We build heavy six-axis robots that work in foundries. For one arm axis we need a closed servo motor with a long toothed shaft end that drives the axis gearbox directly.

1. 1,500 motors a year. Works cost about 900 euros each, tooling below 250,000 euros.
2. 15 N m at 4,500 rpm continuously (7 kW), 35 N m peak. The 400 V inverter gives 16 A continuously and 36 A peak.
3. With power off, the shaft holds at least 25 N m. Release is from 24 V, less 10% at worst, at up to 1.5 A.
4. For angle feedback the controller sends 7 V at 10 kHz and reads one sine and cosine per turn. It must also be warned before the winding overheats.
5. The gearbox has a 100 H7 bore, 20 mm deep, and four M10 screws on a 200 mm circle, driven straight from behind. Fitters must be able to part the joint without prying.
6. The teeth are module 1.25, 16 teeth, 20 degrees, shift +0.4, 24 mm of face centred 161 mm ahead of the mounting face. The gearbox's spur gears stand evenly round them.
7. Room ahead of the face: beyond that bore, 46 mm diameter up to 140 mm, then 30 mm diameter, ending at 200 mm. Behind it: 200 mm square, 290 mm long.
8. At most 30 kg.
9. Foundry dust and splash, still air at 40 C, gear oil at the front, any attitude, shocks of 5 g. IP67 with the front in the gearbox.
10. The robot's harness plugs in. Its gland needs an oval seat of 68 by 46 mm on one side, a 32.5 mm opening and two M5 threads 52 mm apart.
11. The maker is a mid-sized motor firm with machining, grinding, winding and assembly. Suppliers cover sheet metal, plastics, rubber, castings, forgings, extrusions, stampings, gears, heat treatment and coatings.

---

**Torque without a fan**

15 N m at 471 rad/s is 7.07 kW at the shaft, and the losses must leave a sealed box in still air. I start with the motor type, because it sets the length. With permanent magnets I choose an 85 mm stator bore and a 95.2 mm stack. The shear in the gap is then 15 / (2π × 0.042² × 0.0952) = 14 kPa rated and 33 kPa at peak, which is reasonable without forced cooling. An induction motor also heats its rotor, so I would allow it about half that shear. It would need 190 mm of stack, or about 154 mm if I used the full 200 mm of width. The motor would then reach some 318 mm behind the face, and 290 is allowed. Magnets it is.

Twelve teeth face eight poles. The field turns over at 300 Hz at full speed, so the sheets are 0.35 mm M270-35A. Each coil has 22 turns of two 1.32 mm wires, or 2.74 mm² of copper. I estimate 1.1 N m per ampere when hot, which gives 13.6 A rated and 32 A at peak. Rated current density is 5 A/mm², and the twelve 140 g coils lose about 1.88e-4 m³ × (5e6)² × 2.6e-8 = 122 W.

A one-piece stator sheet needs open slots and a needle winder. I split it instead into a star of teeth, joined at the bore by 0.5 mm bridges, and a yoke ring with dovetails. Coils are wound on moulded formers on a plain spindle, pushed on from outside, and closed in by the yoke. This costs a second die and a little flux through the bridges. At 408,000 sheets of each kind a year, stamping is the only sensible process anyway.

The rotor carries two rows of arc magnets, staggered by 7.5 degrees. Cogging repeats every 15 degrees, so one row opposes the other. At full speed each 39 g magnet pulls outward with 0.039 × 0.038 × 471² = 330 N, so a 0.3 mm glass band backs up the glue. The running gap is 0.7 mm.

**A body that leaves the screws free**

The M10 screws stand 100 mm from the axis and their heads reach in to 92 mm. A full square body would cover them. A round one of 89 mm radius clears them, but leaves only 9 mm of wall outside the 160 mm end sockets, too little for M8 threads. So the body is 180 mm across flats, with corners stepped in to 89 mm radius and lobes beside the flats. Each end shield takes four M8 in a pinwheel, and the cover's M5 use the other lobes at the rear.

A cast pot with its own flange would save a joint, but it needs draft over 156 mm and conducts worse than 6063. I use a sawn extrusion between two end castings. Aluminium is also what the mass limit asks for: I estimate 7.6 kg of shell, and iron would add nearly 13 kg.

Flange, rear housing and cover are gravity die cast in A356. Pressure casting would be quicker, but its dies cost more than 1,500 a year repays under the tooling limit, and thick hubs tend to be porous where I need them tight. Gravity casting asks for draft, generous fillets and 1.5 mm of stock on machined faces.

The housing is shrunk on the yoke with 0.25 mm of interference. Aluminium outgrows steel by 0.0017 mm per kelvin at 150 mm, so 0.08 mm is left at 120 C, and 0.03 mm at the worst tolerances.

**Reaching the gears**

The tooth force is 1,500 N rated and 3,500 N at peak on a 10 mm pitch radius. If one gear took all of it, bending would be 3,500 / (24 × 1.25) × 3.4 = about 400 N/mm², which calls for case hardening. Teeth cut on the rotor shaft would make one 400 mm piece to carburise and straighten, and its front part could be no thicker than the 35 mm seal neck. A separate 16MnCr5 pinion can have a 40 mm shank, because it goes on after the seal. It is a press fit on a keyed 24 mm nose, held by one M8 × 140 screw. At peak the key carries 35 / 0.012 = 2,900 N on about 36 mm², or 81 N/mm².

The teeth's middle overhangs the front bearing by 171 mm, and the bearings stand 180 mm apart. Evenly placed gears cancel their side loads. If a tenth of the peak force stayed unbalanced, the front bearing would see 350 × 351 / 180 = 680 N, small against the roughly 30 kN dynamic rating of a 6208.

A 5 g shock throws the 7 kg rotor with about 340 N, more than the 120 N wave spring at the rear can resist. The front bearing is therefore locked both ways, by a circlip on the shaft and a retainer in the flange. The 6206 at the rear floats. An 80 mm aluminium seat would open about 0.08 mm over 100 K, so both bearings sit in shrunk C45 liners.

**Holding, sensing and plugging in**

The brake is a bought, spring-applied unit. Six springs of 170 N press two friction faces at 40 mm mean radius: 1,020 × 2 × 0.4 × 0.04 = about 33 N m, and the unit is rated at 32. Its coil draws 33 W, or 1.4 A, and just under 1.5 A at freezing point. It sits between winding and rear shield, and its 62 mm radius lets the leads pass at about 70 mm.

The feedback signals call for a one-speed resolver, here size 21 on the shaft's tail. Three 150 C thermistors, one per phase, lie on the coil ends. Power, thermistors, brake and resolver each get a keyed socket on a bracket that opens to the rear, and earth has its own screw. The leads pass the shield through a window closed by a split silicone grommet. A moulded cap shuts the port until the harness gland takes its place.

**Keeping the foundry out**

O-rings on three spigots seal the body, each with 2.5 mm cord in 2 mm of room, a 20% squeeze. The body's screws stand outside them in blind holes. Another ring seals the pilot. The lip seal runs at π × 0.035 × 75 = 8.2 m/s in oil, so it is fluororubber on a track that must be hardened; the model doesn't specify that yet. Sealant fills the front screw pockets.

The mounting holes are tapped M12. M10 screws pass their core, and M12 screws jack the motor off the gearbox.

**Putting it together**

The wound stator is tested and impregnated, then the hot housing goes over it and the flange is screwed on. The rotor is built up and balanced, and takes the brake, rear bearing and rear housing. It then stands on its tail while the stator comes down on guide posts. The shaft rests on an anvil for each press fit, so no pressing force crosses the balls. Seal and pinion follow from the front, then resolver and sockets from the rear. For service, the pinion and seal come off at the front, and the rear cover opens the resolver and plugs.

**Check against the brief**

- Volume: processes chosen for 1,500 a year. Cost and tooling: not costed, which must be done before release; gravity casting, the extrusion, plain spindle winding and bought brake and resolver serve them.
- 35 N m and 4,500 rpm: to be tested. 15 N m continuously at 40 C: not shown. The body's roughly 0.17 m² sheds about 2 W/K, so copper loss alone warms it by 60 K. Iron and friction losses and the gearbox's share of the heat must be worked out; 31 mm of length is free for a longer stack, but at about 0.14 kg per mm the mass limit allows only some 24 mm of it. Currents of 13.6 and 32 A: within limits by estimate, to be tested.
- Holding: rated 32 N m, to be tested; 1.4 A, but within 1.5 A only if the cold coil keeps 16 ohms, which its supplier must guarantee. Release at 21.6 V is the weak spot: with a hot 26 W coil I would expect about 1,250 N of pull against 1,020 N of springs, enough for only 0.05 mm of wear. The 33 W coil gives 1,250 × 33 / 26 = 1,590 N, or about 1,430 N if its 7 W more heat and the fuller iron take a tenth. That leaves 410 N to spare instead of 230 N, enough for about 0.09 mm. Past that the linings that hold the arm would drag, so the brake must be tested hot at 21.6 V with worn linings before production. If they wear further, it needs weaker springs; 25 N m takes about 780 N.
- Feedback: met, one speed at 7 V and 10 kHz. Heat warning: the sensors trip at 150 C and the class H wire stands 180 C; their lag at peak current is to be tested.
- Gearbox joint: fit (100 h7, 15 mm long) and screw access met, with 3 mm between screw heads and body. Parting: to be tested, because the M12 jacking screws bear on the mouths of the gearbox's own M10 threads. If these burr, the flange needs jacking holes over plain metal.
- Teeth: geometry met (24 mm centred at 161 mm), with a 1 mm chamfer on the tips at the free end. The flanks are not honed after hardening, and the 0.1 mm of backlash for the quench awaits the buyer's consent; noise is to be tested.
- Room: met, with a 40 mm shank (limit 46), 23.5 mm over the teeth (30), 181 mm ahead including the screw head (200), 259 mm behind (290) and 180 mm across (200).
- Mass: 26.5 kg of 30 kg, met.
- IP67: to be tested, also with the pinion up and oil over the seal. Shock: the rotor is positively held, the rest is to be tested. At the loose end of their tolerances the front liner grips only to about 110 C, so the shield's temperature must be measured.
- Harness: met, with a 68 x 46 mm seat, 32.5 mm opening and M5 threads 52 mm apart.

design.py (build123d, millimetres) builds the pieces and their assembly, and ends with product, the parts list, where each made piece names the folder of its shop programs. Its other words: bodies: what moves as one, the first standing still; joins: how the copies of a body hold; joints: a tree, each at 0 in the pose drawn; after: joints that move first; holds_by: the pair that keeps a setting, or hand, or load; stops: copies that meet at the end of a range; springs: their two ends; cables: drawn only; order: each copy with the way it comes from, and how far; show: about six seconds of the product at work; part_of: the larger machine; in_place: wound, tied or threaded where it sits; yearly: how many are made in a year; spec: the ratings, loads, sizes and flows of such a product; drives: what moves each axis; tolerances: datums, sizes and fits that matter, by piece. Part 1 of 3:

FILE: design.py
"""Axis motor of a heavy industrial robot: 15 N m at 4500 rpm, with holding brake, resolver and long pinion.

Round pieces are built about their own z axis. In the motor z runs from the flange face to the rear, and y is up.
Turned outlines are lists of (diameter, z), or (diameter, z, chamfer).
"""

import math
from functools import cache

from build123d import *


# ---- Body section: four flats, eight lobes, and round corners that clear the mounting screws
SIZE = 180
WALL_R = 89
LOBE_R = 8
LOBE_SIDE = 48
LOBE_OUT = SIZE / 2 - LOBE_R
LOBE_BLEND = 5
TIE_AT = (-LOBE_SIDE, LOBE_OUT)  # every second lobe takes a screw of the end shields
COVER_SCREW_AT = (LOBE_SIDE, LOBE_OUT)  # the lobes between them take the cover's screws
DOWEL_AT = COVER_SCREW_AT
DOWEL_D, DOWEL_L, DOWEL_SLIP, DOWEL_HOLE = 4, 12, 4.3, 7
STOCK = 1.5  # on cast faces that are machined
DRAFT, CORE_DRAFT = 1, 3  # degrees
LEAD_IN = 0.5
BREAK = 0.3
MOULD_FILLET = 0.6
NIP = 0.2  # what a clamped ring stands proud of its seat
CLEARANCE = {4: 4.5, 5: 5.5, 8: 9}  # ISO 273 medium
PITCH = {4: 0.7, 5: 0.8, 8: 1.25, 12: 1.75}  # ISO metric coarse

# ---- Spigot with O-ring, the same on flange, rear housing and cover
SPIGOT_D, SPIGOT_BORE, SPIGOT_L = 160, 150, 8
SPIGOT_PLAY = 0.02  # H7/js6: the end shields centre the bearings, and their screws draw them home
COVER_PLAY = 0.1  # the cover goes on by hand
JOINT_RING_D, JOINT_CORD = 156, 2.5  # the groove's floor, which stretches a ring of 154
JOINT_GROOVE_AT, JOINT_GROOVE_W = 2.8, 3.4  # from the shoulder
SOCKET_LEAD_L = 2.5  # at 20 degrees

# ---- Steel liners of both bearing seats
BEARING_LINER_T, BEARING_LINER_SHRINK = 4, 0.1  # tight in the aluminium up to 130 C
FRONT_LINER_PLAY = 0.06  # the shrink closes the bore by 0.065, to K6
REAR_LINER_PLAY = 0.08  # the shrink closes the bore by 0.05 to 0.065, to G6, in which the ring floats
CREEP_CORD, CREEP_GROOVE = 2, (1.7, 2.7)  # an O-ring keeps the floating ring from turning; depth and width of its groove

# ---- Front flange
FLANGE_T = 20
FLANGE_FLAT = 100
FLANGE_CORNER, FLANGE_CORNER_R = 74, 10
RIM_BREAK = 0.5  # the cast rim and the screw pockets, at the faces
MOUNT_PCD, MOUNT_THREAD, MOUNT_CORE = 200, 12, 10.4  # M10 screws pass the core of the M12 jacking threads
PILOT_D, PILOT_L, PILOT_NOSE = 100, 15, 2.5  # h7, centres the motor in the gearbox
PILOT_RING_D, PILOT_CORD = 95, 3
PILOT_GROOVE_Z, PILOT_GROOVE_W = -11, 4
UNDERCUT_W, UNDERCUT_DEPTH, UNDERCUT_ANGLE = 2.5, 0.3, 15  # DIN 509 E, at the pilot's root
RECESS_D, RECESS_DEPTH = 84, 3
SEAL_D, SEAL_W, SEAL_Z = 62, 7, -11.5  # DIN 3760 35 x 62 x 7
SEAL_SHOULDER_D = 57
TIE_POCKET_D, TIE_POCKET_DEPTH = 18, 13
TIE_POCKET_MOUTH = (7, 5.5)  # its halves toward the corner and the middle; where the rim falls away the lip keeps a land
SEALANT_SINK = 0.4
FRONT_BEARING = (40, 80, 18)  # 6208
FRONT_BEARING_Z = 1
FRONT_BEARING_END = FRONT_BEARING_Z + FRONT_BEARING[2]
FRONT_HUB_Z = FRONT_BEARING_END - NIP
FRONT_LINER_D = FRONT_BEARING[1] + 2 * BEARING_LINER_T
FRONT_SHOULDER_D, FRONT_SHOULDER_Z = 71, -1.5  # touches the outer ring only
WEB_POCKET_D, WEB_FLOOR_Z = (116, 140), 8
RIBS, RIB_T, CAST_FILLET = 8, 6, 3
RETAINER_D, RETAINER_T, RETAINER_PCD = 114, 4, 100
RETAINER_THREAD_L = 10

# ---- Stator housing
HOUSING_Z, HOUSING_L = FLANGE_T, 156
EXTRUDED_BORE = 146  # stays as the stator's shoulder
FRONT_SOCKET_L = 9
TIE_SCREW_L, TIE_THREAD_L = 25, 21  # M8

# ---- Stator: a star of twelve teeth inside a yoke ring, and a coil that is wound on its former before it goes on its tooth
TEETH = 12
SHEET_T, SHEETS = 0.35, 272
STACK_Z, STACK_L = 38, SHEETS * SHEET_T
STACK_END = STACK_Z + STACK_L
STATOR_D, STATOR_BORE = 150, 85
STATOR_SHRINK = 0.25  # 0.08 is left with the housing at 120 C
YOKE_LIMITS = [-0.03, 0.09]  # of the outside, which grows as the die wears
TAB_W, TAB_H, TAB_PLAY = 8, 2.5, 0.4  # clocks the yoke in a groove of the housing
TOOTH_W, TOOTH_TIP, TOOTH_ROOT = 14, 44.5, 64  # tip and root measured along the tooth
BRIDGE_T, BRIDGE_L = 0.5, 3  # joins two tooth tips, and shuts their slot
DOVETAIL, DOVETAIL_PLAY = (8, 10, 3), 0.02  # neck, head, depth; the housing's shrink takes up the play
DOVETAIL_LAND, PUNCH_R = 0.6, 0.3  # straight lands at neck and head spare the punches acute corners
LINER_T, LINER_W, LINER_PLAY = 0.6, 4.8, 0.05  # an I-section: the web parts two phases, the flanges lap behind the formers' cheeks
FORMER_H, FORMER_WALL, FORMER_PLAY, FORMER_DRAFT = 13, 1.1, 0.1, 0.5
CROWN_H, CROWN_R, CROWN_ROOM = 3, 2, 1.4  # the former's ends: height, radius, and room beyond the stack
COIL_H, COIL_R, COIL_GAP = 11.5, 6.5, 0.4
TAIL_D, TAIL_SIDE, TAIL_H, TAIL_END = 2.8, 4, 9.5, 70.5
NOTCH_W, NOTCH_Z = 3.5, 8
THERMISTOR = (10, 4, 1.8)
THERMISTOR_AT, THERMISTOR_ANGLES = 54, (300, 330, 360)

# ---- Rotor: eight poles in two staggered rows
POLES, STAGGER = 8, 7.5
CORE_D, CORE_BORE, CORE_SHRINK, CORE_KEY_PLAY = 73, 42, 0.04, 0.05
CORE_BORE_LIMITS = [-0.055, 0.02]  # the bore closes as the punch wears
POLE_RIB_W, POLE_RIB_H = 1.6, 1
CORE_HOLE_D, CORE_HOLE_PCD = 7, 59
MAGNET_T, MAGNET_EDGE, MAGNET_ARC, GLUE_LINE = 5, 1.6, 42, 0.05
MAGNET_L = 47  # both rows stay 0.6 short of the balance rings
ROTOR_D = CORE_D + 2 * MAGNET_T
BAND_T = 0.3
BALANCE_T, BALANCE_HOLE_D, BALANCE_PCD, BALANCE_PLACES = 6, 6, 68, 16
BALANCE_SHRINK = 0.08  # 0.045 is left when the rotor is hot

# ---- Rotor shaft
NOSE_D, NOSE_L, NOSE_THREAD_L = 24, 26, 16
NECK_D, NECK_Z, SEAL_LEAD_L = 35, -20, 2.5
JOURNAL_Z = -4
COLLAR_D = 50
COLLAR_END = STACK_Z - BALANCE_T
HUB_SEAT_D = 35
TAIL_SHOULDER_D, RESOLVER_BORE, TAIL_THREAD_L = 24, 17, 14
PRESS, K5, SLIP, BORE_SLIP = 0.03, 0.01, 0.02, 0.03  # fits, on the diameter
RELIEF_W, RELIEF_DEPTH = 2, 0.25  # beside ground shoulders
CIRCLIPS = {40: (37.5, 1.75, 1.85, 4.4, 6), 35: (33, 1.5, 1.6, 3.9, 5.6)}  # DIN 471: groove, thickness, slot, back, lug
PINION_KEY, BRAKE_KEY, RESOLVER_KEY = (8, 7, 20, 4, 3.3), (10, 8, 22, 5, 3.3), (3, 3, 10, 1.8, 1.4)  # DIN 6885 A: b, h, l, depth in shaft and hub
CORE_KEY = (8, 7, 90, 4, 3.3)  # clocks the shrunk core; its keyway and the resolver's lie opposite the other two, and balance them

# ---- Pinion
MODULE, PINION_TEETH, SHIFT, PRESSURE_ANGLE, BACKLASH = 1.25, 16, 0.4, 20, 0.1
PINION_D = MODULE * (PINION_TEETH + 2 + 2 * SHIFT)
ROOT_D = PINION_D - 4.5 * MODULE
PINION_L, FACE_W, HOB_D = 153, 24, 46
GASH_ANGLE, RUN_OUT_ANGLE = 60, 30  # the gaps run out as V-shaped gashes, on the hob's radius
PINION_Z = NECK_Z - PINION_L
SHANK_D, SHANK_L = 40, 100
TIP_CHAMFER, NECK_BLEND = 1, 2
PINION_HOLE, PINION_SCREW_L = 9, 140
SEAT_L, CHIP_ROOM_D, CHIP_ROOM_W = 27, 31.5, 4

# ---- Rear housing, measured from its joint face
REAR_Z, REAR_L = HOUSING_Z + HOUSING_L, 56
EAR_T, COVE_R, COVE_EDGE_R = 10, 7.5, 3.5
SPOT_FACE_D, SPOT_DEPTH = 14, 1
PRY_W, PRY_DEPTH, PRY_H, PRY_AT = 10, 4.5, 1.5, -30
PORT_W, PORT_L, PORT_END_R, PORT_Z = 68, 46, 18, 30
PORT_FLOOR, PORT_D, PORT_DEPTH = 87.5, 32.5, 13
PORT_RING_D, PORT_CORD, PORT_RING_SEAT = 32, 2, (35.2, 3.2)  # seals the cap, and then the robot's cable gland; seat diameter and depth
GLAND_SCREW_AT, GLAND_THREAD_L = 26, 8  # two blind M5 under the cap hold that gland
SHIELD_Z, SHIELD_T, BRAKE_SEAT_L, BRAKE_PLAY = 5, 6, 2, 0.1
SHIELD_BACK = SHIELD_Z + SHIELD_T
ROOM_D = 154  # at the shield
REAR_BEARING = (30, 62, 16)  # 6206
REAR_BEARING_Z = 6
WAVE = (52.3, 61.6, 0.7, 2.8)  # bore, outside, strip, working height; 5.5 high when free
WAVE_SHIM = (50, 62, 0.5)  # DIN 988, keeps the spring off the aluminium
WAVE_Z = REAR_BEARING_Z + REAR_BEARING[2]
WAVE_SEAT_Z = WAVE_Z + WAVE[3] + WAVE_SHIM[2]
REAR_LINER_D, REAR_LINER_L = REAR_BEARING[1] + 2 * BEARING_LINER_T, 20
REAR_HUB_D, REAR_HUB_BORE = 80, 46
BOSS_D, BOSS_AT, BOSS_THREAD_L = 14, 58, 11
RIB_Z, RIB_FILLET = 19, 2
BRACKET_ANGLES, BRACKET_Z = (150, 270, 390), 35
EARTH_ANGLE, EARTH_Z = 120, 21
LEAD_WINDOW, LEAD_WINDOW_AT, LEAD_ANGLE = (12, 36, 3.5), 67, 240  # passes the wired sockets beside the brake: width, length, corner
COVER_THREAD_L = 11  # M5

# ---- Cover, cap and labels
COVER_Z = REAR_Z + REAR_L
COVER_H, DOME_R = 27, 260
COVER_WALL = 4.5
COVER_STEP, COVER_EDGE_R = 0.3, 1.5
LUG_T, LUG_NOTCH_R = 4, 6.5
CAP_T, CAP_PLAY = 2, 0.2
CAP_SKIRT_L, CAP_SKIRT_T, CAP_LEAD = 6, 1.6, (0.6, 2.8)
CAP_SPRUE_D = 2.5  # the sprue's stub under the middle, cut off level with the skirt
LABEL_T, LABEL_R = 0.15, 2
CODE_LABEL, CODE_LABEL_Z = (52, 33), 40.5
RATING_LABEL, RATING_LABEL_Z = (33, 45), 128.5

# ---- Brake, measured from its counterplate
BRAKE_D, BRAKE_L, BRAKE_BORE = 124, 32, 56
BRAKE_Z = REAR_Z + SHIELD_Z - BRAKE_L
COUNTERPLATE_T, DISC_T, ARMATURE_T, BRAKE_GAP = 4, 5, 5, 0.2
ARMATURE_Z = COUNTERPLATE_T + DISC_T
POLE_FACE_Z = ARMATURE_Z + ARMATURE_T + BRAKE_GAP
DISC_D = 102
BRAKE_HUB_D, BRAKE_HUB_L, HUB_TEETH, HUB_TOOTH = 46, 26, 8, (54, 8, 12)  # tooth: tip diameter, width, length
BRAKE_COIL_D, BRAKE_POCKET = (70, 94), 13
SPRING_D, SPRING_WIRE, SPRING_AT, SPRINGS, SPRING_ANGLE = 9, 1.6, 54, 6, 15
SPACER_D, SPACER_AT, SPACER_ANGLES = 8, 56, (45, 165, 285)
BRAKE_SCREW_AT, BRAKE_SCREW_ANGLES, BRAKE_THREAD_L = 54, (90, 210, 330), 12
BRAKE_SPOT_D, BRAKE_DOWEL_ANGLE = 10, 30
OUTLET_W, OUTLET_END, OUTLET_ANGLE = 6, 68, 270

# ---- Resolver, size 21, and the sockets
RESOLVER_D, RESOLVER_BODY_D, RESOLVER_L, RESOLVER_Z = 52.4, 48, 27, 28
RESOLVER_ROTOR_D, RESOLVER_ROTOR_L, RESOLVER_GAP = 32, 26, 0.4
RESOLVER_FLANGE_L = 11
CLAMP_Z = RESOLVER_Z + RESOLVER_FLANGE_L
REAR_HUB_Z = CLAMP_Z - NIP
SHIM_T = 1
RESOLVER_WASHER = (8.4, 21, 4)  # DIN 7349 M8
CLAMP_T, CLAMP_PLAY, CLAMP_SCREW_AT, CLAMP_THREAD_L = 3, 0.6, 33, 8.5
CLAMP_GAP, RESOLVER_LEAD_ANGLE = 16, 90  # the clamp is open where the resolver's lead passes
BRACKET_T, BRACKET_W = 2, 24
SOCKET_W, SOCKET_FRONT, SOCKET_EAR, SOCKET_BARB = 9, 15, 1.5, 0.6
SOCKETS = {  # angle on the bracket, length, depth under the bracket, columns and rows of pins
    "Power": (182, 30, 11, 4, 1), "Thermistor": (292, 9, 8, 2, 1), "Brake": (328, 12, 8, 2, 1), "Resolver": (368, 18, 8, 4, 2),
}
WINDOW_PLAY = 0.3

# ---- Wiring
PHASE_D, JUMPER_D, BRAKE_LEAD_D, THERMISTOR_D, RESOLVER_LEAD_D = 3, 3.2, 1.6, 1, 4
JUMPER_R, JUMPER_H, STAR_H = 77, (5.5, 9.5, 13.5), 17.5  # heights behind the stack
PHASE_COILS, LEAD_R = (180, 210, 240), 70  # the coils at which the phases start, and the radius at which leads pass the brake
SWEEP_AT = (204, BRAKE_Z + 11)  # angle and z at which the farthest phase lead runs round the brake
LOOPS = {  # behind the shield: radius, angle, z, and the slopes outward and rearward
    "U": [(63, 222, 22, -0.5, 0), (59, 205, 14, -0.3, -0.2)],
    "V": [(65, 222, 25, -0.4, 0), (61, 198, 13, -0.3, -0.1)],
    "W": [(61, 222, 26, -0.2, 0), (64, 194, 14, -0.1, -0.5)],
    "earth": [(71, 151, 22, 0.1, -0.3), (68, 162, 14, -0.7, -0.4)],
    "thermistor": [(66, 261, 20, 0.2, 0.5), (67, 273, 23, -0.3, 0.1), (61, 284, 23, -0.4, -0.2)],
    "brake": [(73, 260, 20, 0.1, -0.6), (72, 270, 21, -0.4, 0.1), (60, 287, 20, -0.4, 0), (56, 303, 20, -0.1, 0)],
    "resolver": [(49, 63, 41, 0.9, -0.6), (58, 47, 35, 0.7, -0.5), (73, 32, 26, 0.5, -0.7), (68, 16, 14, -1.1, 0)],
}
GROMMET_SQUEEZE, LEAD_PITCH, LEAD_HOLE_D = 0.3, 6.5, 3.2  # two halves close the window round the leads
GROMMET_LIP_T, GROMMET_LIP_L = 1.5, 41
EARTH_WASHER = (5.1, 9.2, 1.2)  # DIN 127 B M5
LUG_STRIP, LUG_REACH, LUG_BARREL_Z, LUG_ANGLE = 0.8, 17.8, 2, 185

SHAFT_FRONT = NECK_Z - NOSE_L
SHAFT_END = REAR_Z + RESOLVER_Z + RESOLVER_ROTOR_L - LEAD_IN
PINION_KEY_Z = NECK_Z - RELIEF_W - LEAD_IN - PINION_KEY[2] / 2
CORE_KEY_Z = STACK_Z + STACK_L / 2
BRAKE_KEY_Z = BRAKE_Z + BRAKE_HUB_L / 2
RESOLVER_KEY_Z = REAR_Z + RESOLVER_Z + RELIEF_W + RESOLVER_KEY[2] / 2
ON_BASE = (Align.CENTER, Align.CENTER, Align.MIN)
FROM_AXIS = (Align.MIN, Align.CENTER)
BEYOND = 2 * SIZE  # a diameter clear of every piece


# ================================================================ Shared features
def polar(radius, angle):
    return radius * math.cos(math.radians(angle)), radius * math.sin(math.radians(angle))


def spun(point, angle):
    """A point turned about the axis."""
    return polar(math.hypot(*point), math.degrees(math.atan2(point[1], point[0])) + angle)


def pinwheel(point):
    return [spun(point, angle) for angle in (0, 90, 180, 270)]


def chamfered(outline):
    """The corners of a turned outline, with each chamfer as two of them."""
    corners = []
    for k, (d, z, *size) in enumerate(outline):
        for other in (outline[k - 1], outline[(k + 1) % len(outline)]) if size else ():
            share = size[0] / math.hypot((other[0] - d) / 2, other[1] - z)
            corners.append((d + (other[0] - d) * share, z + (other[1] - z) * share))
        if not size:
            corners.append((d, z))
    return corners


def half_section(outline, rounded=(), radius=CAST_FILLET):
    """The face to revolve; rounded lists the corners that get a fillet."""
    with BuildSketch(Plane.XZ, mode=Mode.PRIVATE) as section:
        with BuildLine():
            Polyline(*[(d / 2, z) for d, z in chamfered(outline)], close=True)
        make_face()
        if rounded:
            fillet([section.vertices().sort_by_distance((outline[k][0] / 2, outline[k][1], 0))[0] for k in rounded], radius)
    return section.sketch


def ring_section(inner, outer, z0, z1, edge=0):
    size = (edge,) if edge else ()
    return half_section([(inner, z0, *size), (outer, z0, *size), (outer, z1, *size), (inner, z1, *size)])


def opened(d, depth, angle=CORE_DRAFT):
    """A diameter after depth of draft."""
    return d + 2 * depth * math.tan(math.radians(angle))


def drill_depth(thread, length):
    return length + 3 * PITCH[thread]


def drilled(d, depth, mouth=0):
    """A blind hole from z = 0 downward, with its drill point."""
    point = d / 2 / math.tan(math.radians(70))
    rim = [(d + 2 * mouth, 0), (d, -mouth)] if mouth else [(d, 0)]
    with BuildPart(mode=Mode.PRIVATE) as hole:
        revolve(half_section([(0, 0), *rim, (d, -depth), (0, -depth - point)]), Axis.Z)
    return hole.part


def tapped(thread, length):
    """A blind tapped hole from z = 0 downward."""
    with BuildPart(mode=Mode.PRIVATE) as hole:
        add(drilled(thread - PITCH[thread], drill_depth(thread, length)))
        revolve(half_section([(0, 0), (thread + 2 * BREAK, 0), (thread, -BREAK), (thread, -length), (0, -length)]), Axis.Z)
    return hole.part


def facing_rear(z, places):
    return Locations(*[(x, y, z) for x, y in places])


def facing_front(z, places):
    return Locations(*[Location((x, y, z), (180, 0, 0)) for x, y in places])


def spigot_outline(z, way, play=SPIGOT_PLAY):
    """From the shoulder at z out to the spigot's bore; way is 1 if it points to the rear."""
    d, end = SPIGOT_D - play, z + way * SPIGOT_L
    return [(d, z), (d, end, LEAD_IN), (SPIGOT_BORE, end, LEAD_IN)]


def joint_groove(z, way):
    """Floor diameter and both flanks of a spigot's O-ring groove."""
    return JOINT_RING_D, *sorted((z + way * JOINT_GROOVE_AT, z + way * (JOINT_GROOVE_AT + JOINT_GROOVE_W)))


def groove_section(floor, z0, z1):
    return ring_section(floor, floor + 10, z0, z1)


def socket_mouth(z, way):
    """The 20 degree lead-in for a spigot's O-ring; way points into the bore."""
    return [(opened(SPIGOT_D, SOCKET_LEAD_L, 20), z), (SPIGOT_D, z + way * SOCKET_LEAD_L)]


def body_section(coves=False, inset=0):
    """The outline of the housings; behind the ears, a cove takes the place of each screw's lobe."""
    width, lobes, lobe_r = SIZE - 2 * inset, 2 * (LOBE_SIDE + LOBE_R - inset), LOBE_R - inset
    cove_r, wall_r = COVE_R + inset, WALL_R - inset
    with BuildSketch(mode=Mode.PRIVATE) as section:
        RectangleRounded(width, lobes, lobe_r)
        RectangleRounded(lobes, width, lobe_r)
        if coves:
            with PolarLocations(0, 4), Locations(TIE_AT):
                Rectangle(2 * LOBE_R, 4 * LOBE_R, align=(Align.MAX, Align.CENTER), mode=Mode.SUBTRACT)
        Circle(wall_r)
        fillet([v for v in section.vertices() if abs(math.hypot(v.X, v.Y) - wall_r) < 0.01 and min(abs(v.X), abs(v.Y)) > LOBE_SIDE + 1], LOBE_BLEND + inset)
        if coves:
            with PolarLocations(0, 4), Locations((TIE_AT[0], TIE_AT[1] + LOBE_R)):
                SlotCenterToCenter(2 * LOBE_R, 2 * cove_r, rotation=90, mode=Mode.SUBTRACT)
            lips = pinwheel((TIE_AT[0] + cove_r, width / 2)) + pinwheel((TIE_AT[0] - cove_r / 2, TIE_AT[1] - cove_r))
            fillet([section.vertices().sort_by_distance((*lip, 0))[0] for lip in lips], COVE_EDGE_R - inset)
    return section.sketch


def cast_walls(section, top):
    """A section drawn up from the parting, which lies in the joint face's stock."""
    parting = Plane.XY.offset(-STOCK)
    with BuildPart(mode=Mode.PRIVATE) as walls:
        extrude(parting * section, amount=STOCK + top)
        draft(walls.faces().sort_by(Axis.Z)[1:-1], parting, DRAFT)
    return walls.part


def cast_spigot():
    """The stock for a spigot that points to the front."""
    front, d = -SPIGOT_L - STOCK, SPIGOT_D + 2 * STOCK
    return half_section([(0, front), (d, front), (opened(d, SPIGOT_L), -STOCK), (d + 5, -STOCK), (d + 5, 0), (0, 0)], rounded=(2,), radius=2)


def port_section(inset):
    """The cable port's oval of four arcs."""
    end, half = PORT_W / 2 - PORT_END_R, PORT_L / 2
    side_r = (end**2 + half**2 - PORT_END_R**2) / (2 * (half - PORT_END_R))
    x, y, _ = Vector(end, side_r - half).normalized()
    r = PORT_END_R - inset
    x, y = end + r * x, r * y
    with BuildSketch(mode=Mode.PRIVATE) as oval:
        with BuildLine():
            for way in (1, -1):
                ThreePointArc((way * x, -y), (way * (end + r), 0), (way * x, y))
                ThreePointArc((x, way * y), (0, way * (half - inset)), (-x, way * y))
        make_face()
    return oval.sketch


def keyed_bore(d, key, play=SLIP):
    with BuildSketch(mode=Mode.PRIVATE) as bore:
        Circle(d / 2)
        Rectangle(d / 2 + key[4], key[0] + play, align=FROM_AXIS)
    return bore.sketch


def tabbed_circle(d, play=0):
    """The stator's outline, or with play the bore that takes it."""
    with BuildSketch(mode=Mode.PRIVATE) as outline:
        Circle(d / 2)
        Rectangle(STATOR_D / 2 + TAB_H + play, TAB_W + play, align=FROM_AXIS)
        fillet(outline.vertices().group_by(Axis.X)[-1], LEAD_IN)
    return outline.sketch


def key_seat(d, key, z, side):
    """The floor of a keyway in the shaft; side is 1 if it looks to +x."""
    return Plane(origin=(side * (d / 2 - key[3]), 0, z), x_dir=(0, 0, 1), z_dir=(side, 0, 0))


# ================================================================ Front flange
MOUNT_HOLES = pinwheel(polar(MOUNT_PCD / 2, 45))
RETAINER_HOLES = pinwheel((RETAINER_PCD / 2, 0))
RECESS_Z = RECESS_DEPTH - PILOT_L
FLANGE_FACE = [(BEYOND, 0), (PILOT_D - SLIP, 0), (PILOT_D - SLIP, PILOT_NOSE - PILOT_L), (opened(PILOT_D, -PILOT_NOSE, 30), -PILOT_L)]
FLANGE_RECESS = [(RECESS_D, -PILOT_L, LEAD_IN), (RECESS_D, RECESS_Z), (SEAL_D, RECESS_Z, 1), (SEAL_D, SEAL_Z + SEAL_W)]
FLANGE_BORE = [
    (SEAL_SHOULDER_D, SEAL_Z + SEAL_W), (SEAL_SHOULDER_D, FRONT_SHOULDER_Z), (FRONT_SHOULDER_D, FRONT_SHOULDER_Z), (FRONT_SHOULDER_D, FRONT_BEARING_Z),
    (FRONT_LINER_D, FRONT_BEARING_Z), (FRONT_LINER_D, FRONT_HUB_Z, LEAD_IN), (SPIGOT_BORE, FRONT_HUB_Z),
]
FLANGE_BACK = [*reversed(spigot_outline(FLANGE_T, 1)), (BEYOND, FLANGE_T)]
PILOT_GROOVE = (PILOT_RING_D, PILOT_GROOVE_Z, PILOT_GROOVE_Z + PILOT_GROOVE_W)
UNDERCUT_D = PILOT_D - 2 * UNDERCUT_DEPTH
PILOT_UNDERCUT = [(PILOT_D, -UNDERCUT_W), (UNDERCUT_D, UNDERCUT_DEPTH / math.tan(math.radians(UNDERCUT_ANGLE)) - UNDERCUT_W), (UNDERCUT_D, 0), (PILOT_D + 3, 0)]


def flange_outline():
    """At the parting: four flats that taper to round corners."""
    with BuildSketch(mode=Mode.PRIVATE) as outline:
        with BuildLine():
            centre = Vector(FLANGE_CORNER, FLANGE_CORNER)
            for angle in (0, 90, 180, 270):
                start, end = Vector(SIZE / 2, FLANGE_FLAT / 2), Vector(FLANGE_FLAT / 2, SIZE / 2)
                reach = start - centre
                touch = centre + reach.normalized().rotate(Axis.Z, math.degrees(math.acos(FLANGE_CORNER_R / reach.length))) * FLANGE_CORNER_R
                a, b, c, d, e, f = [spun((p.X, p.Y), angle) for p in (Vector(start.X, -start.Y), start, touch, centre + Vector(1, 1).normalized() * FLANGE_CORNER_R, Vector(touch.Y, touch.X), end)]
                Polyline(a, b, c)
                ThreePointArc(c, d, e)
                Line(e, f)
        make_face()
    return outline.sketch


def flange_plate():
    """The square plate, drafted toward the front."""
    with BuildPart(mode=Mode.PRIVATE) as plate:
        extrude(-(Plane.XY.offset(FLANGE_T + STOCK) * flange_outline()).face(), amount=FLANGE_T + 2 * STOCK, taper=DRAFT)
    return plate.part


def tie_pocket_section():
    with BuildSketch(mode=Mode.PRIVATE) as pocket:
        with Locations(TIE_AT):
            Circle(TIE_POCKET_D / 2)
            with Locations((-TIE_POCKET_MOUTH[0], 0)):
                Rectangle(sum(TIE_POCKET_MOUTH), TIE_POCKET_D, align=(Align.MIN, Align.MIN))
    return pocket.sketch


def on_rim(x, z, out=0):
    """The point at x on the upper side of the drafted rim, or so far outside it."""
    outline = offset(flange_outline(), out - opened(0, FLANGE_T + STOCK - z, DRAFT) / 2, mode=Mode.PRIVATE)
    return x, max(point.Y for edge in outline.edges() for point in edge.find_intersection_points(Axis((x, 0, 0), (0, 1, 0))))


def tie_pocket():
    """With its edges broken at the face, and at lips and floor where it opens to the rim."""
    left, right, floor = TIE_AT[0] - TIE_POCKET_MOUTH[0], TIE_AT[0] + TIE_POCKET_MOUTH[1], TIE_POCKET_DEPTH
    lips = [on_rim(x, floor / 2, -BREAK) for x in (left, right)]
    sill = [on_rim(x, floor, -BREAK) for x in (left, -FLANGE_FLAT / 2, right)]
    with BuildPart(mode=Mode.PRIVATE) as pocket:
        with BuildSketch():
            add(tie_pocket_section())
            for (x, y), side in zip(lips, (-1, 1)):
                Polygon((x - side, y - 1), (x + side, y + 1), (x - side, y + 1), align=None)
        extrude(amount=floor)
        with Locations(TIE_AT):
            Cone(TIE_POCKET_D / 2 + RIM_BREAK, TIE_POCKET_D / 2 - RIM_BREAK, 2 * RIM_BREAK, align=ON_BASE)
        for x, y in sill:
            with BuildSketch(Plane.YZ.offset(x)):
                Polygon((y, floor), (y + 1, floor), (y + 1, floor + 1), align=None)
        loft(ruled=True)
    return pocket.part


@cache
def flange_casting():
    front, back, hub = -PILOT_L - STOCK, FLANGE_T + SPIGOT_L + STOCK, FRONT_HUB_Z + STOCK
    pilot, spigot, inside = PILOT_D + 2 * STOCK, SPIGOT_D + 2 * STOCK, SPIGOT_BORE - 2 * STOCK
    bore, throat, step = FRONT_LINER_D - 2 * STOCK, SEAL_SHOULDER_D - 2 * STOCK, FRONT_BEARING_Z + STOCK
    with BuildPart(mode=Mode.PRIVATE) as casting:
        add(flange_plate())
        revolve(half_section([
            (0, front), (pilot, front), (opened(pilot, PILOT_L, 2), -STOCK), (spigot + 10, -STOCK), (spigot + 10, FLANGE_T + STOCK),
            (opened(spigot, SPIGOT_L), FLANGE_T + STOCK), (spigot, back), (0, back)], rounded=(2, 5)), Axis.Z)
        revolve(half_section([
            (0, front), (throat, front), (opened(throat, front - step, 2), step), (opened(bore, step - hub, 2), step), (bore, hub),
            (opened(inside, hub - back), hub), (inside, back), (0, back)], rounded=(3, 5), radius=2), Axis.Z, mode=Mode.SUBTRACT)
        with BuildPart(mode=Mode.SUBTRACT) as pockets:  # ribbed from behind
            with BuildSketch(Plane.XY.offset(hub)) as sectors:
                Circle(WEB_POCKET_D[1] / 2)
                Circle(WEB_POCKET_D[0] / 2, mode=Mode.SUBTRACT)
                with PolarLocations(0, RIBS):
                    Rectangle(SIZE / 2, RIB_T, align=FROM_AXIS, mode=Mode.SUBTRACT)
                fillet(sectors.vertices(), CAST_FILLET + 2)
            extrude([-face for face in sectors.sketch.faces()], amount=hub - WEB_FLOOR_Z, taper=CORE_DRAFT)
            fillet(pockets.edges().group_by(Axis.Z)[0], CAST_FILLET)
    return casting.part


def make_front_flange():
    with BuildPart() as flange:
        add(flange_casting())
        revolve(half_section(FLANGE_FACE + FLANGE_RECESS + FLANGE_BORE + FLANGE_BACK), Axis.Z, mode=Mode.INTERSECT)
        front, back = [face.outer_wire().edges() for face in flange.faces().filter_by(Plane.XY).sort_by(Axis.Z) if face.bounding_box().max.X > SIZE / 2 - 1]
        chamfer(front, RIM_BREAK)
        chamfer([edge for edge in back if edge.length < FLANGE_FLAT / 2], RIM_BREAK)  # the housing covers the flats
        revolve(half_section(PILOT_UNDERCUT), Axis.Z, mode=Mode.SUBTRACT)
        for groove in (PILOT_GROOVE, joint_groove(FLANGE_T, 1)):
            revolve(groove_section(*groove), Axis.Z, mode=Mode.SUBTRACT)
        chamfer([edge for edge in flange.edges().filter_by_position(Axis.Z, *PILOT_GROOVE[1:]).filter_by(GeomType.CIRCLE) if edge.radius > (PILOT_D - 1) / 2], BREAK)
        for facing, z in ((facing_front, 0), (facing_rear, FLANGE_T)):
            with facing(z, MOUNT_HOLES):
                CounterSinkHole(MOUNT_THREAD / 2, MOUNT_THREAD / 2 + LEAD_IN, FLANGE_T, 90)
        with PolarLocations(0, 4):
            add(tie_pocket(), mode=Mode.SUBTRACT)
        with Locations(*pinwheel(TIE_AT)):
            Hole(CLEARANCE[8] / 2)
        with facing_rear(FRONT_HUB_Z, RETAINER_HOLES):
            add(tapped(4, RETAINER_THREAD_L), mode=Mode.SUBTRACT)
        with facing_rear(FLANGE_T, [DOWEL_AT]):
            add(drilled(DOWEL_D, DOWEL_HOLE, BREAK), mode=Mode.SUBTRACT)
    return flange.part


def make_bearing_retainer():
    with BuildPart() as retainer:
        revolve(ring_section(FRONT_SHOULDER_D, RETAINER_D, 0, RETAINER_T), Axis.Z)
        with facing_rear(RETAINER_T, RETAINER_HOLES):
            CounterSinkHole(CLEARANCE[4] / 2, SUNK_HEAD_D / 2, counter_sink_angle=90)
    return retainer.part


# ================================================================ Bearing liners
FRONT_LINER = (FRONT_BEARING[1] + FRONT_LINER_PLAY, FRONT_LINER_D + BEARING_LINER_SHRINK, FRONT_HUB_Z - FRONT_BEARING_Z)
REAR_LINER = (REAR_BEARING[1] + REAR_LINER_PLAY, REAR_LINER_D + BEARING_LINER_SHRINK, REAR_LINER_L)
REAR_LINER_Z = WAVE_SEAT_Z - REAR_LINER_L
CREEP_RING_Z = REAR_BEARING_Z + REAR_BEARING[2] / 2
CREEP_RING_GROOVE = (REAR_BEARING[1] + 2 * CREEP_GROOVE[0], *[CREEP_RING_Z - REAR_LINER_Z + side * CREEP_GROOVE[1] / 2 for side in (-1, 1)])


def make_front_bearing_liner():
    bore, d, length = FRONT_LINER
    with BuildPart() as liner:
        revolve(ring_section(bore, d, 0, length, LEAD_IN), Axis.Z)
    return liner.part


def make_rear_bearing_liner():
    bore, d, length = REAR_LINER
    with BuildPart() as liner:
        revolve(ring_section(bore, d, 0, length, LEAD_IN), Axis.Z)
        revolve(ring_section(bore - 1, *CREEP_RING_GROOVE), Axis.Z, mode=Mode.SUBTRACT)
    return liner.part


# ================================================================ Stator housing
STATOR_SEAT_Z = STACK_Z - HOUSING_Z
STATOR_SEAT_END = STATOR_SEAT_Z + STACK_L + 1
HOUSING_FRONT = [*socket_mouth(0, 1), (SPIGOT_D, FRONT_SOCKET_L), (EXTRUDED_BORE, FRONT_SOCKET_L)]
HOUSING_REAR = [*socket_mouth(HOUSING_L, -1), (SPIGOT_D, STATOR_SEAT_END), (STATOR_D - STATOR_SHRINK, STATOR_SEAT_END, 1), (STATOR_D - STATOR_SHRINK, STATOR_SEAT_Z), (EXTRUDED_BORE, STATOR_SEAT_Z)]


def make_stator_housing():
    with BuildPart() as housing:
        with BuildSketch():
            add(body_section())
            add(tabbed_circle(EXTRUDED_BORE, TAB_PLAY), mode=Mode.SUBTRACT)
        extrude(amount=HOUSING_L)
        revolve(half_section([(0, 0), *HOUSING_FRONT, *reversed(HOUSING_REAR), (0, HOUSING_L)]), Axis.Z, mode=Mode.SUBTRACT)
        for facing, z in ((facing_front, 0), (facing_rear, HOUSING_L)):
            with facing(z, pinwheel(TIE_AT)):
                add(tapped(8, TIE_THREAD_L), mode=Mode.SUBTRACT)
            with facing(z, [DOWEL_AT]):
                add(drilled(DOWEL_SLIP, DOWEL_HOLE, BREAK), mode=Mode.SUBTRACT)
    return housing.part


# ================================================================ Rear housing, cover and cap
HALF_PITCH = 180 / TEETH
BRAKE_HOLES = [polar(BRAKE_SCREW_AT, angle) for angle in BRAKE_SCREW_ANGLES]
BRAKE_DOWEL_AT = polar(BRAKE_SCREW_AT, BRAKE_DOWEL_ANGLE)
BRACKET_HOLES = [polar(BOSS_AT, angle) for angle in BRACKET_ANGLES]
EARTH_HOLE = polar(BOSS_AT, EARTH_ANGLE)
CLAMP_HOLES = [(CLAMP_SCREW_AT, 0), (-CLAMP_SCREW_AT, 0)]
COVER_SOCKET_Z = REAR_L - SPIGOT_L - LEAD_IN
REAR_FACE = [(BEYOND, 0), *spigot_outline(0, -1)]
REAR_BORE = [
    (SPIGOT_BORE, SHIELD_Z - BRAKE_SEAT_L), (BRAKE_D + BRAKE_PLAY, SHIELD_Z - BRAKE_SEAT_L, LEAD_IN), (BRAKE_D + BRAKE_PLAY, SHIELD_Z), (REAR_LINER_D, SHIELD_Z, LEAD_IN),
    (REAR_LINER_D, WAVE_SEAT_Z), (REAR_HUB_BORE, WAVE_SEAT_Z), (REAR_HUB_BORE, RESOLVER_Z),
]
RESOLVER_SEAT = [(RESOLVER_D + BORE_SLIP, RESOLVER_Z), (RESOLVER_D + BORE_SLIP, REAR_HUB_Z, LEAD_IN), (REAR_HUB_D + 10, REAR_HUB_Z)]
COVER_SOCKET = [(ROOM_D - 4, COVER_SOCKET_Z), (SPIGOT_D, COVER_SOCKET_Z), *reversed(socket_mouth(REAR_L, -1)), (BEYOND, REAR_L)]
PORT_PLANE = Plane(origin=(0, PORT_FLOOR, PORT_Z), x_dir=(-1, 0, 0), z_dir=(0, 1, 0))
PORT_BORE = [(0, 0), (PORT_RING_SEAT[0] + 2 * BREAK, 0), (PORT_RING_SEAT[0], -BREAK), (PORT_RING_SEAT[0], -PORT_RING_SEAT[1]), (PORT_D, -PORT_RING_SEAT[1]), (PORT_D, -PORT_DEPTH), (0, -PORT_DEPTH)]
GLAND_HOLES = [(GLAND_SCREW_AT, 0), (-GLAND_SCREW_AT, 0)]


def lead_window(grown=0):
    """The window in the shield; it lies on x."""
    with BuildSketch(mode=Mode.PRIVATE) as window, Locations((LEAD_WINDOW_AT, 0)):
        RectangleRounded(LEAD_WINDOW[0] + 2 * grown, LEAD_WINDOW[1] + 2 * grown, LEAD_WINDOW[2] + grown)
    return window.sketch


def shield_rib(top):
    """From hub to wall, with a boss on it that is faced at top."""
    floor, inner, outer = Plane.XY.offset(SHIELD_BACK), (REAR_HUB_D - RIB_T) / 2, ROOM_D / 2 + RIB_T
    middle = ((inner + outer) / 2, 0)
    with BuildPart(mode=Mode.PRIVATE) as rib:
        with BuildSketch(floor), Locations(middle):
            Rectangle(outer - inner + RIB_T, BOSS_D + 2 * RIB_T)
        extrude(amount=-1)
        with BuildSketch(floor) as plan:
            with Locations(middle):
                SlotOverall(outer - inner, RIB_T)
            with Locations((BOSS_AT, 0)):
                Circle(opened(BOSS_D, top - SHIELD_BACK) / 2)
            fillet(plan.vertices().sort_by_distance((BOSS_AT, 0, 0))[:4], CAST_FILLET)
        extrude(amount=RIB_Z - SHIELD_BACK, taper=CORE_DRAFT)
        fillet(rib.faces().filter_by(Plane.XY).sort_by(Axis.Z)[1].inner_wires()[0].edges(), RIB_FILLET)
        with Locations((BOSS_AT, 0, SHIELD_BACK)):
            Cone(opened(BOSS_D, top - SHIELD_BACK) / 2 - BREAK, BOSS_D / 2 - BREAK, top + SPOT_DEPTH - SHIELD_BACK, align=ON_BASE)
    return rib.part


@cache
def rear_housing_casting():
    front, back, hub = -SPIGOT_L - STOCK, REAR_L + STOCK, REAR_HUB_Z + STOCK
    inside, shield = SPIGOT_BORE - 2 * STOCK, SHIELD_Z - BRAKE_SEAT_L - STOCK
    bore, throat, step = REAR_LINER_D - 2 * STOCK, REAR_HUB_BORE - 2 * STOCK, WAVE_SEAT_Z - STOCK
    with BuildPart(mode=Mode.PRIVATE) as casting:
        add(cast_walls(body_section(coves=True), back))
        add(cast_walls(body_section(), EAR_T + SPOT_DEPTH))
        revolve(cast_spigot(), Axis.Z)
        revolve(half_section([
            (0, front), (inside, front), (opened(inside, front - shield), shield), (bore, shield), (opened(bore, shield - step), step),
            (opened(throat, step - hub), step), (throat, hub), (REAR_HUB_D, hub), (opened(REAR_HUB_D, hub - SHIELD_BACK, 2), SHIELD_BACK),
            (ROOM_D, SHIELD_BACK), (opened(ROOM_D, back - SHIELD_BACK, 2), back), (0, back)], rounded=(2, 4, 8, 9)), Axis.Z, mode=Mode.SUBTRACT)
        for angles, top in ((BRACKET_ANGLES, BRACKET_Z), ([EARTH_ANGLE], EARTH_Z)):
            with Locations(*[Rot(0, 0, angle) for angle in angles]):
                add(shield_rib(top))
    return casting.part


def make_rear_housing():
    with BuildPart() as rear:
        add(rear_housing_casting())
        revolve(half_section(REAR_FACE + REAR_BORE + RESOLVER_SEAT + COVER_SOCKET), Axis.Z, mode=Mode.INTERSECT)
        revolve(groove_section(*joint_groove(0, -1)), Axis.Z, mode=Mode.SUBTRACT)
        for places, z, d, hole in ((pinwheel(TIE_AT), EAR_T, SPOT_FACE_D, CLEARANCE[8]), (BRAKE_HOLES, SHIELD_BACK - SPOT_DEPTH, BRAKE_SPOT_D, CLEARANCE[5])):
            with facing_rear(z, places):
                Cylinder(d / 2, REAR_L, align=ON_BASE, mode=Mode.SUBTRACT)
                Hole(hole / 2)
        extrude(Rot(0, 0, LEAD_ANGLE) * lead_window(), amount=SHIELD_BACK + 1, mode=Mode.SUBTRACT)
        for places, z in ((BRACKET_HOLES, BRACKET_Z), ([EARTH_HOLE], EARTH_Z)):
            with facing_rear(z, places):
                Cylinder(BOSS_D / 2 + 1, 2, align=ON_BASE, mode=Mode.SUBTRACT)
        for places, z, thread, length in (
            (BRACKET_HOLES, BRACKET_Z, 4, BOSS_THREAD_L), ([EARTH_HOLE], EARTH_Z, 5, BOSS_THREAD_L),
            (CLAMP_HOLES, REAR_HUB_Z, 4, CLAMP_THREAD_L), (pinwheel(COVER_SCREW_AT), REAR_L, 5, COVER_THREAD_L),
        ):
            with facing_rear(z, places):
                add(tapped(thread, length), mode=Mode.SUBTRACT)
        for z, place in ((0, DOWEL_AT), (SHIELD_Z, BRAKE_DOWEL_AT)):
            with facing_front(z, [place]):
                add(drilled(DOWEL_D, DOWEL_HOLE, BREAK), mode=Mode.SUBTRACT)
        extrude(PORT_PLANE * port_section(0), amount=SIZE / 2 - PORT_FLOOR, dir=PORT_PLANE.z_dir, mode=Mode.SUBTRACT)
        revolve(PORT_PLANE * half_section(PORT_BORE), Axis(PORT_PLANE.origin, PORT_PLANE.z_dir), mode=Mode.SUBTRACT)
        with Locations(PORT_PLANE), Locations(*GLAND_HOLES):
            add(tapped(5, GLAND_THREAD_L), mode=Mode.SUBTRACT)
    return rear.part


COVER_INSET = (opened(0, REAR_L, DRAFT)) / 2 + COVER_STEP
COVER_FACE = [(BEYOND, 0), *spigot_outline(0, -1, COVER_PLAY)[:-1], (SPIGOT_BORE - 4, -SPIGOT_L)]


def dome_section(radius):
    """The room under a dome that is concentric with the cover's crown."""
    with BuildSketch(Plane.XZ, mode=Mode.PRIVATE) as dome:
        with Locations((0, COVER_H - DOME_R)):
            Circle(radius)
        with Locations((0, -SPIGOT_L - STOCK)):
            Rectangle(SIZE * 0.6, SIZE, align=(Align.MIN, Align.MIN), mode=Mode.INTERSECT)
    return dome.sketch


def lug_notch():
    """Sinks the head of a cover screw into the rim."""
    floor = Plane.XY.offset(LUG_T)
    with BuildPart(mode=Mode.PRIVATE) as notch:
        with BuildSketch(floor), Locations((COVER_SCREW_AT[0] - LUG_NOTCH_R, COVER_SCREW_AT[1] - LUG_NOTCH_R)):
            RectangleRounded(5 * LUG_NOTCH_R, 5 * LUG_NOTCH_R, LUG_NOTCH_R, align=(Align.MIN, Align.MIN))
        extrude(amount=COVER_H)
        draft(notch.faces().sort_by(Axis.Z)[1:-1], floor, -CORE_DRAFT)
        fillet(notch.edges().group_by(Axis.Z)[0], COVER_EDGE_R)
    return notch.part


def pry_notches():
    """Where a screwdriver prises the cover off."""
    with BuildPart(mode=Mode.PRIVATE) as notches:
        with BuildSketch(Plane.XY.offset(-STOCK)):
            with PolarLocations(0, 4), Locations((PRY_AT, SIZE / 2)):
                RectangleRounded(PRY_W, 2 * PRY_DEPTH, 2)
        extrude(amount=STOCK + PRY_H, taper=CORE_DRAFT)
    return notches.part


@cache
def rear_cover_casting():
    front = -SPIGOT_L - STOCK
    with BuildPart(mode=Mode.PRIVATE) as casting:
        add(cast_walls(body_section(coves=True, inset=COVER_INSET), COVER_H + STOCK))
        revolve(dome_section(DOME_R), Axis.Z, mode=Mode.INTERSECT)
        fillet([edge for edge in casting.faces().filter_by(GeomType.SPHERE)[0].edges() if all(v.Z < COVER_H / 2 for v in edge.vertices())], COVER_EDGE_R)
        revolve(cast_spigot(), Axis.Z)
        with PolarLocations(0, 4):
            add(lug_notch(), mode=Mode.SUBTRACT)
        add(pry_notches(), mode=Mode.SUBTRACT)
        with BuildPart(mode=Mode.SUBTRACT) as room:
            revolve(dome_section(DOME_R - COVER_WALL), Axis.Z)
            revolve(half_section([(0, front), (SPIGOT_BORE, front), (opened(SPIGOT_BORE, front - COVER_H), COVER_H), (0, COVER_H)]), Axis.Z, mode=Mode.INTERSECT)
            fillet(room.edges().filter_by(GeomType.CIRCLE).filter_by(lambda edge: edge.is_closed).sort_by(Axis.Z)[-1], CAST_FILLET + 2)
    return casting.part


def make_rear_cover():
    with BuildPart() as cover:
        add(rear_cover_casting())
        revolve(half_section([*COVER_FACE, (0, -SPIGOT_L), (0, 2 * COVER_H), (BEYOND, 2 * COVER_H)]), Axis.Z, mode=Mode.INTERSECT)
        revolve(groove_section(*joint_groove(0, -1)), Axis.Z, mode=Mode.SUBTRACT)
        with Locations(*pinwheel(COVER_SCREW_AT)):
            Hole(CLEARANCE[5] / 2)
    return cover.part


def sprue_section(length):
    """The cap's sprue, which narrows away from its plate."""
    return half_section([(0, 0), (CAP_SPRUE_D, 0), (opened(CAP_SPRUE_D, -length, DRAFT), -length), (0, -length)])


def make_port_cap():
    """The O-ring alone holds its skirt, so that a thumb pushes it out from inside."""
    inside = PORT_RING_D - 2 * CAP_SKIRT_T
    with BuildPart() as cap:
        extrude(port_section(CAP_PLAY), amount=CAP_T)
        chamfer(cap.faces().sort_by(Axis.Z)[-1].edges(), BREAK)
        revolve(half_section([
            (inside, 0), (PORT_RING_D, 0), (PORT_RING_D, CAP_LEAD[1] - CAP_SKIRT_L), (PORT_RING_D - 2 * CAP_LEAD[0], -CAP_SKIRT_L), (opened(inside, CAP_SKIRT_L, DRAFT), -CAP_SKIRT_L)]), Axis.Z)
        revolve(sprue_section(CAP_SKIRT_L), Axis.Z)
        fillet(cap.faces().filter_by(Plane.XY).group_by(Axis.Z)[1].sort_by(SortBy.AREA)[0].edges(), MOULD_FILLET)
    return cap.part

def make_lead_grommet():
    """One half, with the leads' channels in its straight side, and a lip that rests on the shield at both ends of the window."""
    with BuildPart() as half:
        extrude(Pos(-LEAD_WINDOW_AT, 0) * lead_window(GROMMET_SQUEEZE), amount=SHIELD_T + GROMMET_LIP_T)
        with BuildSketch(Plane.XY.offset(SHIELD_T)):
            SlotOverall(GROMMET_LIP_L, LEAD_WINDOW[0] + 2 * GROMMET_SQUEEZE, rotation=90)
        extrude(amount=GROMMET_LIP_T)
        split(bisect_by=Plane.YZ)
        with GridLocations(0, LEAD_PITCH, 1, 5):
            Hole(LEAD_HOLE_D / 2)
    return half.part


def make_label(size):
    with BuildPart() as label:
        with BuildSketch():
            RectangleRounded(*size, LABEL_R)
        extrude(amount=LABEL_T)
    return label.part


def make_code_label():
    return make_label(CODE_LABEL)


def make_rating_label():
    return make_label(RATING_LABEL)


def make_pocket_sealant():
    with BuildPart() as plug:
        extrude(Pos(0, 0, SEALANT_SINK) * tie_pocket_section(), amount=TIE_POCKET_DEPTH - SEALANT_SINK)
        add(Pos(0, -SEALANT_SINK) * flange_plate(), mode=Mode.INTERSECT)
        with facing_front(TIE_POCKET_DEPTH, [TIE_AT]):
            Cylinder(CAP_HEADS[8][0] / 2, 8, align=ON_BASE, mode=Mode.SUBTRACT)
    return plug.part


# ================================================================ Stator
SLOT_FLOOR = spun((TOOTH_TIP, TOOTH_W / 2), -HALF_PITCH)[0]
SLOT_ROOF = TOOTH_ROOT / math.cos(math.radians(HALF_PITCH)) + LINER_T + LINER_PLAY
FORMER_X = (TOOTH_TIP + FORMER_PLAY, TOOTH_ROOT - FORMER_PLAY)
COIL_X = (FORMER_X[0] + FORMER_WALL, FORMER_X[1] - FORMER_WALL)


def half_sector(x):
    """Half the width of a tooth's share of the stator, at x along it, less the room for the slot liner."""
    return x * math.tan(math.radians(HALF_PITCH)) - COIL_GAP


def toothed(flank, slot):
    """An outline of twelve pitches, from the corners of one tooth's flank and those of the half slot beside it; a tooth lies along x."""
    half = [*flank, *[spun((x, -y), HALF_PITCH) for x, y in slot], polar(slot[-1][0], HALF_PITCH)]
    with BuildLine(mode=Mode.PRIVATE) as pitch:
        FilletPolyline(*[(x, -y) for x, y in reversed(half)], *half, radius=PUNCH_R)
    with BuildSketch(mode=Mode.PRIVATE) as outline:
        make_face([Rot(0, 0, 2 * k * HALF_PITCH) * edge for k in range(TEETH) for edge in pitch.edges()])
    return outline.sketch


def dovetail(play=0):
    neck, head, depth = DOVETAIL
    return [
        (TOOTH_ROOT + depth + play, head / 2 + play), (TOOTH_ROOT + depth - DOVETAIL_LAND, head / 2 + play),
        (TOOTH_ROOT + DOVETAIL_LAND, neck / 2 + play), (TOOTH_ROOT + play, neck / 2 + play),
    ]


def make_tooth_lamination():
    """The twelve teeth, joined at their tips, and open to the outside for the wound formers."""
    flank = [*dovetail(), (TOOTH_ROOT, TOOTH_W / 2), (TOOTH_TIP, TOOTH_W / 2)]
    with BuildPart() as lamination:
        with BuildSketch():
            add(toothed(flank, [(SLOT_FLOOR, BRIDGE_L / 2), (STATOR_BORE / 2 + BRIDGE_T, BRIDGE_L / 2)]))
            Circle(STATOR_BORE / 2, mode=Mode.SUBTRACT)
        extrude(amount=SHEET_T)
    return lamination.part


def make_stator_lamination():
    """The yoke ring, with a dovetail slot for each tooth and a groove for each slot liner."""
    groove = LINER_W / 2 + PUNCH_R
    mouth = (TOOTH_ROOT + DOVETAIL_PLAY) / math.cos(math.radians(HALF_PITCH)) - groove * math.tan(math.radians(HALF_PITCH))
    with BuildPart() as lamination:
        with BuildSketch():
            add(tabbed_circle(STATOR_D))
            add(toothed(dovetail(DOVETAIL_PLAY), [(mouth, groove), (SLOT_ROOF, groove)]), mode=Mode.SUBTRACT)
        extrude(amount=SHEET_T)
    return lamination.part


def make_slot_liner():
    floor, roof = SLOT_FLOOR + LINER_PLAY, SLOT_ROOF - LINER_PLAY
    with BuildPart() as liner:
        with BuildSketch():
            with Locations((floor, 0)):
                Rectangle(roof - floor, LINER_T, align=FROM_AXIS)
            with Locations((floor, 0), (roof - LINER_T, 0)):
                Rectangle(LINER_T, LINER_W, align=FROM_AXIS)
        extrude(amount=STACK_L + 2 * COIL_H)
    return liner.part


def across_tooth(x):
    """A plane square to a tooth, about the stack's middle."""
    return Plane(origin=(x, 0, STACK_L / 2), x_dir=(0, 1, 0), z_dir=(1, 0, 0))


def crown_section():
    """The outside of a former's tube; its ends fall away from the parting."""
    side, ridge = TOOTH_W / 2 + FORMER_WALL, STACK_L / 2 + CROWN_H
    eaves = ridge - side * math.tan(math.radians(DRAFT))
    with BuildSketch(mode=Mode.PRIVATE) as crown:
        with BuildLine():
            Polyline((0, ridge), (-side, eaves), (-side, -eaves), (0, -ridge), (side, -eaves), (side, eaves), close=True)
        make_face()
        fillet([corner for corner in crown.vertices() if abs(corner.X) > 1], CROWN_R)
    return crown.sketch


def former_core():
    """What is open in a former from the yoke's side: the tooth's room, and a notch for each end of the wire."""
    with BuildPart(mode=Mode.PRIVATE) as core:
        with BuildSketch(across_tooth(FORMER_X[0])):
            RectangleRounded(TOOTH_W + 2 * FORMER_PLAY, STACK_L + 2 * CROWN_ROOM, CROWN_R / 2)
        extrude(amount=FORMER_X[1] - FORMER_X[0], taper=-FORMER_DRAFT)
        with BuildSketch(across_tooth(COIL_X[1])), Locations(*[(side * TAIL_SIDE, STACK_L / 2 + NOTCH_Z) for side in (1, -1)]):
            RectangleRounded(NOTCH_W, FORMER_H, CROWN_R / 2, align=(Align.CENTER, Align.MIN))
        extrude(amount=FORMER_WALL)
    return core.part


def make_coil_former():
    """A bobbin that covers its tooth's flanks, its tip and the yoke; its tube runs into both cheeks with the wire's radius."""
    with BuildPart() as former:
        extrude(across_tooth(FORMER_X[0] + FORMER_WALL / 2) * crown_section(), amount=FORMER_X[1] - FORMER_X[0] - FORMER_WALL)
        for x in (FORMER_X[0], COIL_X[1]):
            with BuildSketch(Plane.XZ), Locations((x, STACK_L / 2)):
                Rectangle(FORMER_WALL, STACK_L + 2 * FORMER_H, align=FROM_AXIS)
            extrude(amount=half_sector(x), both=True, taper=FORMER_DRAFT)
        split(bisect_by=Plane.XZ)
        tube = former.faces().filter_by_position(Axis.X, COIL_X[0] + 1, COIL_X[1] - 1).filter_by(Plane.XZ, reverse=True)
        fillet(tube.edges().filter_by(Axis.X, reverse=True), MOULD_FILLET)
        mirror(about=Plane.XZ)
        add(former_core(), mode=Mode.SUBTRACT)
    return former.part


def make_coil():
    """22 turns of two 1.32 mm wires, laid in six layers on a spindle, with both ends brought out at the rear."""
    inner, outer = COIL_X
    with BuildPart() as coil:
        for x in COIL_X:
            with BuildSketch(across_tooth(x)):
                RectangleRounded(2 * half_sector(x), STACK_L + 2 * COIL_H, COIL_R)
        loft(ruled=True)
        extrude(across_tooth(inner) * crown_section(), amount=outer - inner, mode=Mode.SUBTRACT)
        fillet([edge for face in coil.faces().filter_by(Plane.YZ) for wire in face.inner_wires() for edge in wire.edges()], MOULD_FILLET)
        with BuildSketch(Plane.YZ.offset(outer)), Locations((TAIL_SIDE, STACK_L + TAIL_H), (-TAIL_SIDE, STACK_L + TAIL_H)):
            Circle(TAIL_D / 2)
        extrude(amount=TAIL_END - outer)
    return coil.part


def make_thermistor():
    with BuildPart() as thermistor:
        Box(*THERMISTOR, align=ON_BASE)
        fillet(thermistor.edges().group_by(Axis.Z)[-1], THERMISTOR[2] / 3)
    return thermistor.part


# ================================================================ Rotor
POLE_PITCH = 360 / POLES
RIB_ANGLE = (STAGGER + POLE_PITCH) / 2
BALANCE_BORE = CORE_BORE + CORE_SHRINK - BALANCE_SHRINK
BALANCE_HOLES = [polar(BALANCE_PCD / 2, k * 360 / BALANCE_PLACES) for k in range(BALANCE_PLACES)]
FRONT_CLIP_Z, HUB_CLIP_Z = FRONT_BEARING_Z - CIRCLIPS[40][1], BRAKE_Z + BRAKE_HUB_L
BEARING_SHOULDER_Z = REAR_Z + REAR_BEARING_Z
SHAFT_SEATS = [  # ground: diameter, free end, shoulder
    (NOSE_D + PRESS, SHAFT_FRONT, NECK_Z),
    (NECK_D, NECK_Z, JOURNAL_Z),
    (FRONT_BEARING[0] + K5, JOURNAL_Z, FRONT_BEARING_END),
    (CORE_BORE + CORE_SHRINK, BRAKE_Z, COLLAR_END),
    (HUB_SEAT_D - SLIP, BEARING_SHOULDER_Z, BRAKE_Z),
    (REAR_BEARING[0] + K5, REAR_Z + WAVE_Z + 1, BEARING_SHOULDER_Z),
    (RESOLVER_BORE - SLIP, SHAFT_END, REAR_Z + RESOLVER_Z - SHIM_T),
]
SHAFT_GROOVES = [
    *[(round(d) - 2 * RELIEF_DEPTH, *sorted((z, z + math.copysign(RELIEF_W, end - z)))) for d, end, z in SHAFT_SEATS if d != NECK_D],  # the seal track stays plain
    (CIRCLIPS[40][0], FRONT_BEARING_Z - CIRCLIPS[40][2], FRONT_BEARING_Z),
    (CIRCLIPS[35][0], HUB_CLIP_Z, HUB_CLIP_Z + CIRCLIPS[35][2]),
]
SHAFT_KEYS = {
    "pinion": (NOSE_D, PINION_KEY, PINION_KEY_Z, 1), "core": (CORE_BORE, CORE_KEY, CORE_KEY_Z, -1),
    "brake hub": (HUB_SEAT_D, BRAKE_KEY, BRAKE_KEY_Z, 1), "resolver": (RESOLVER_BORE, RESOLVER_KEY, RESOLVER_KEY_Z, -1),
}
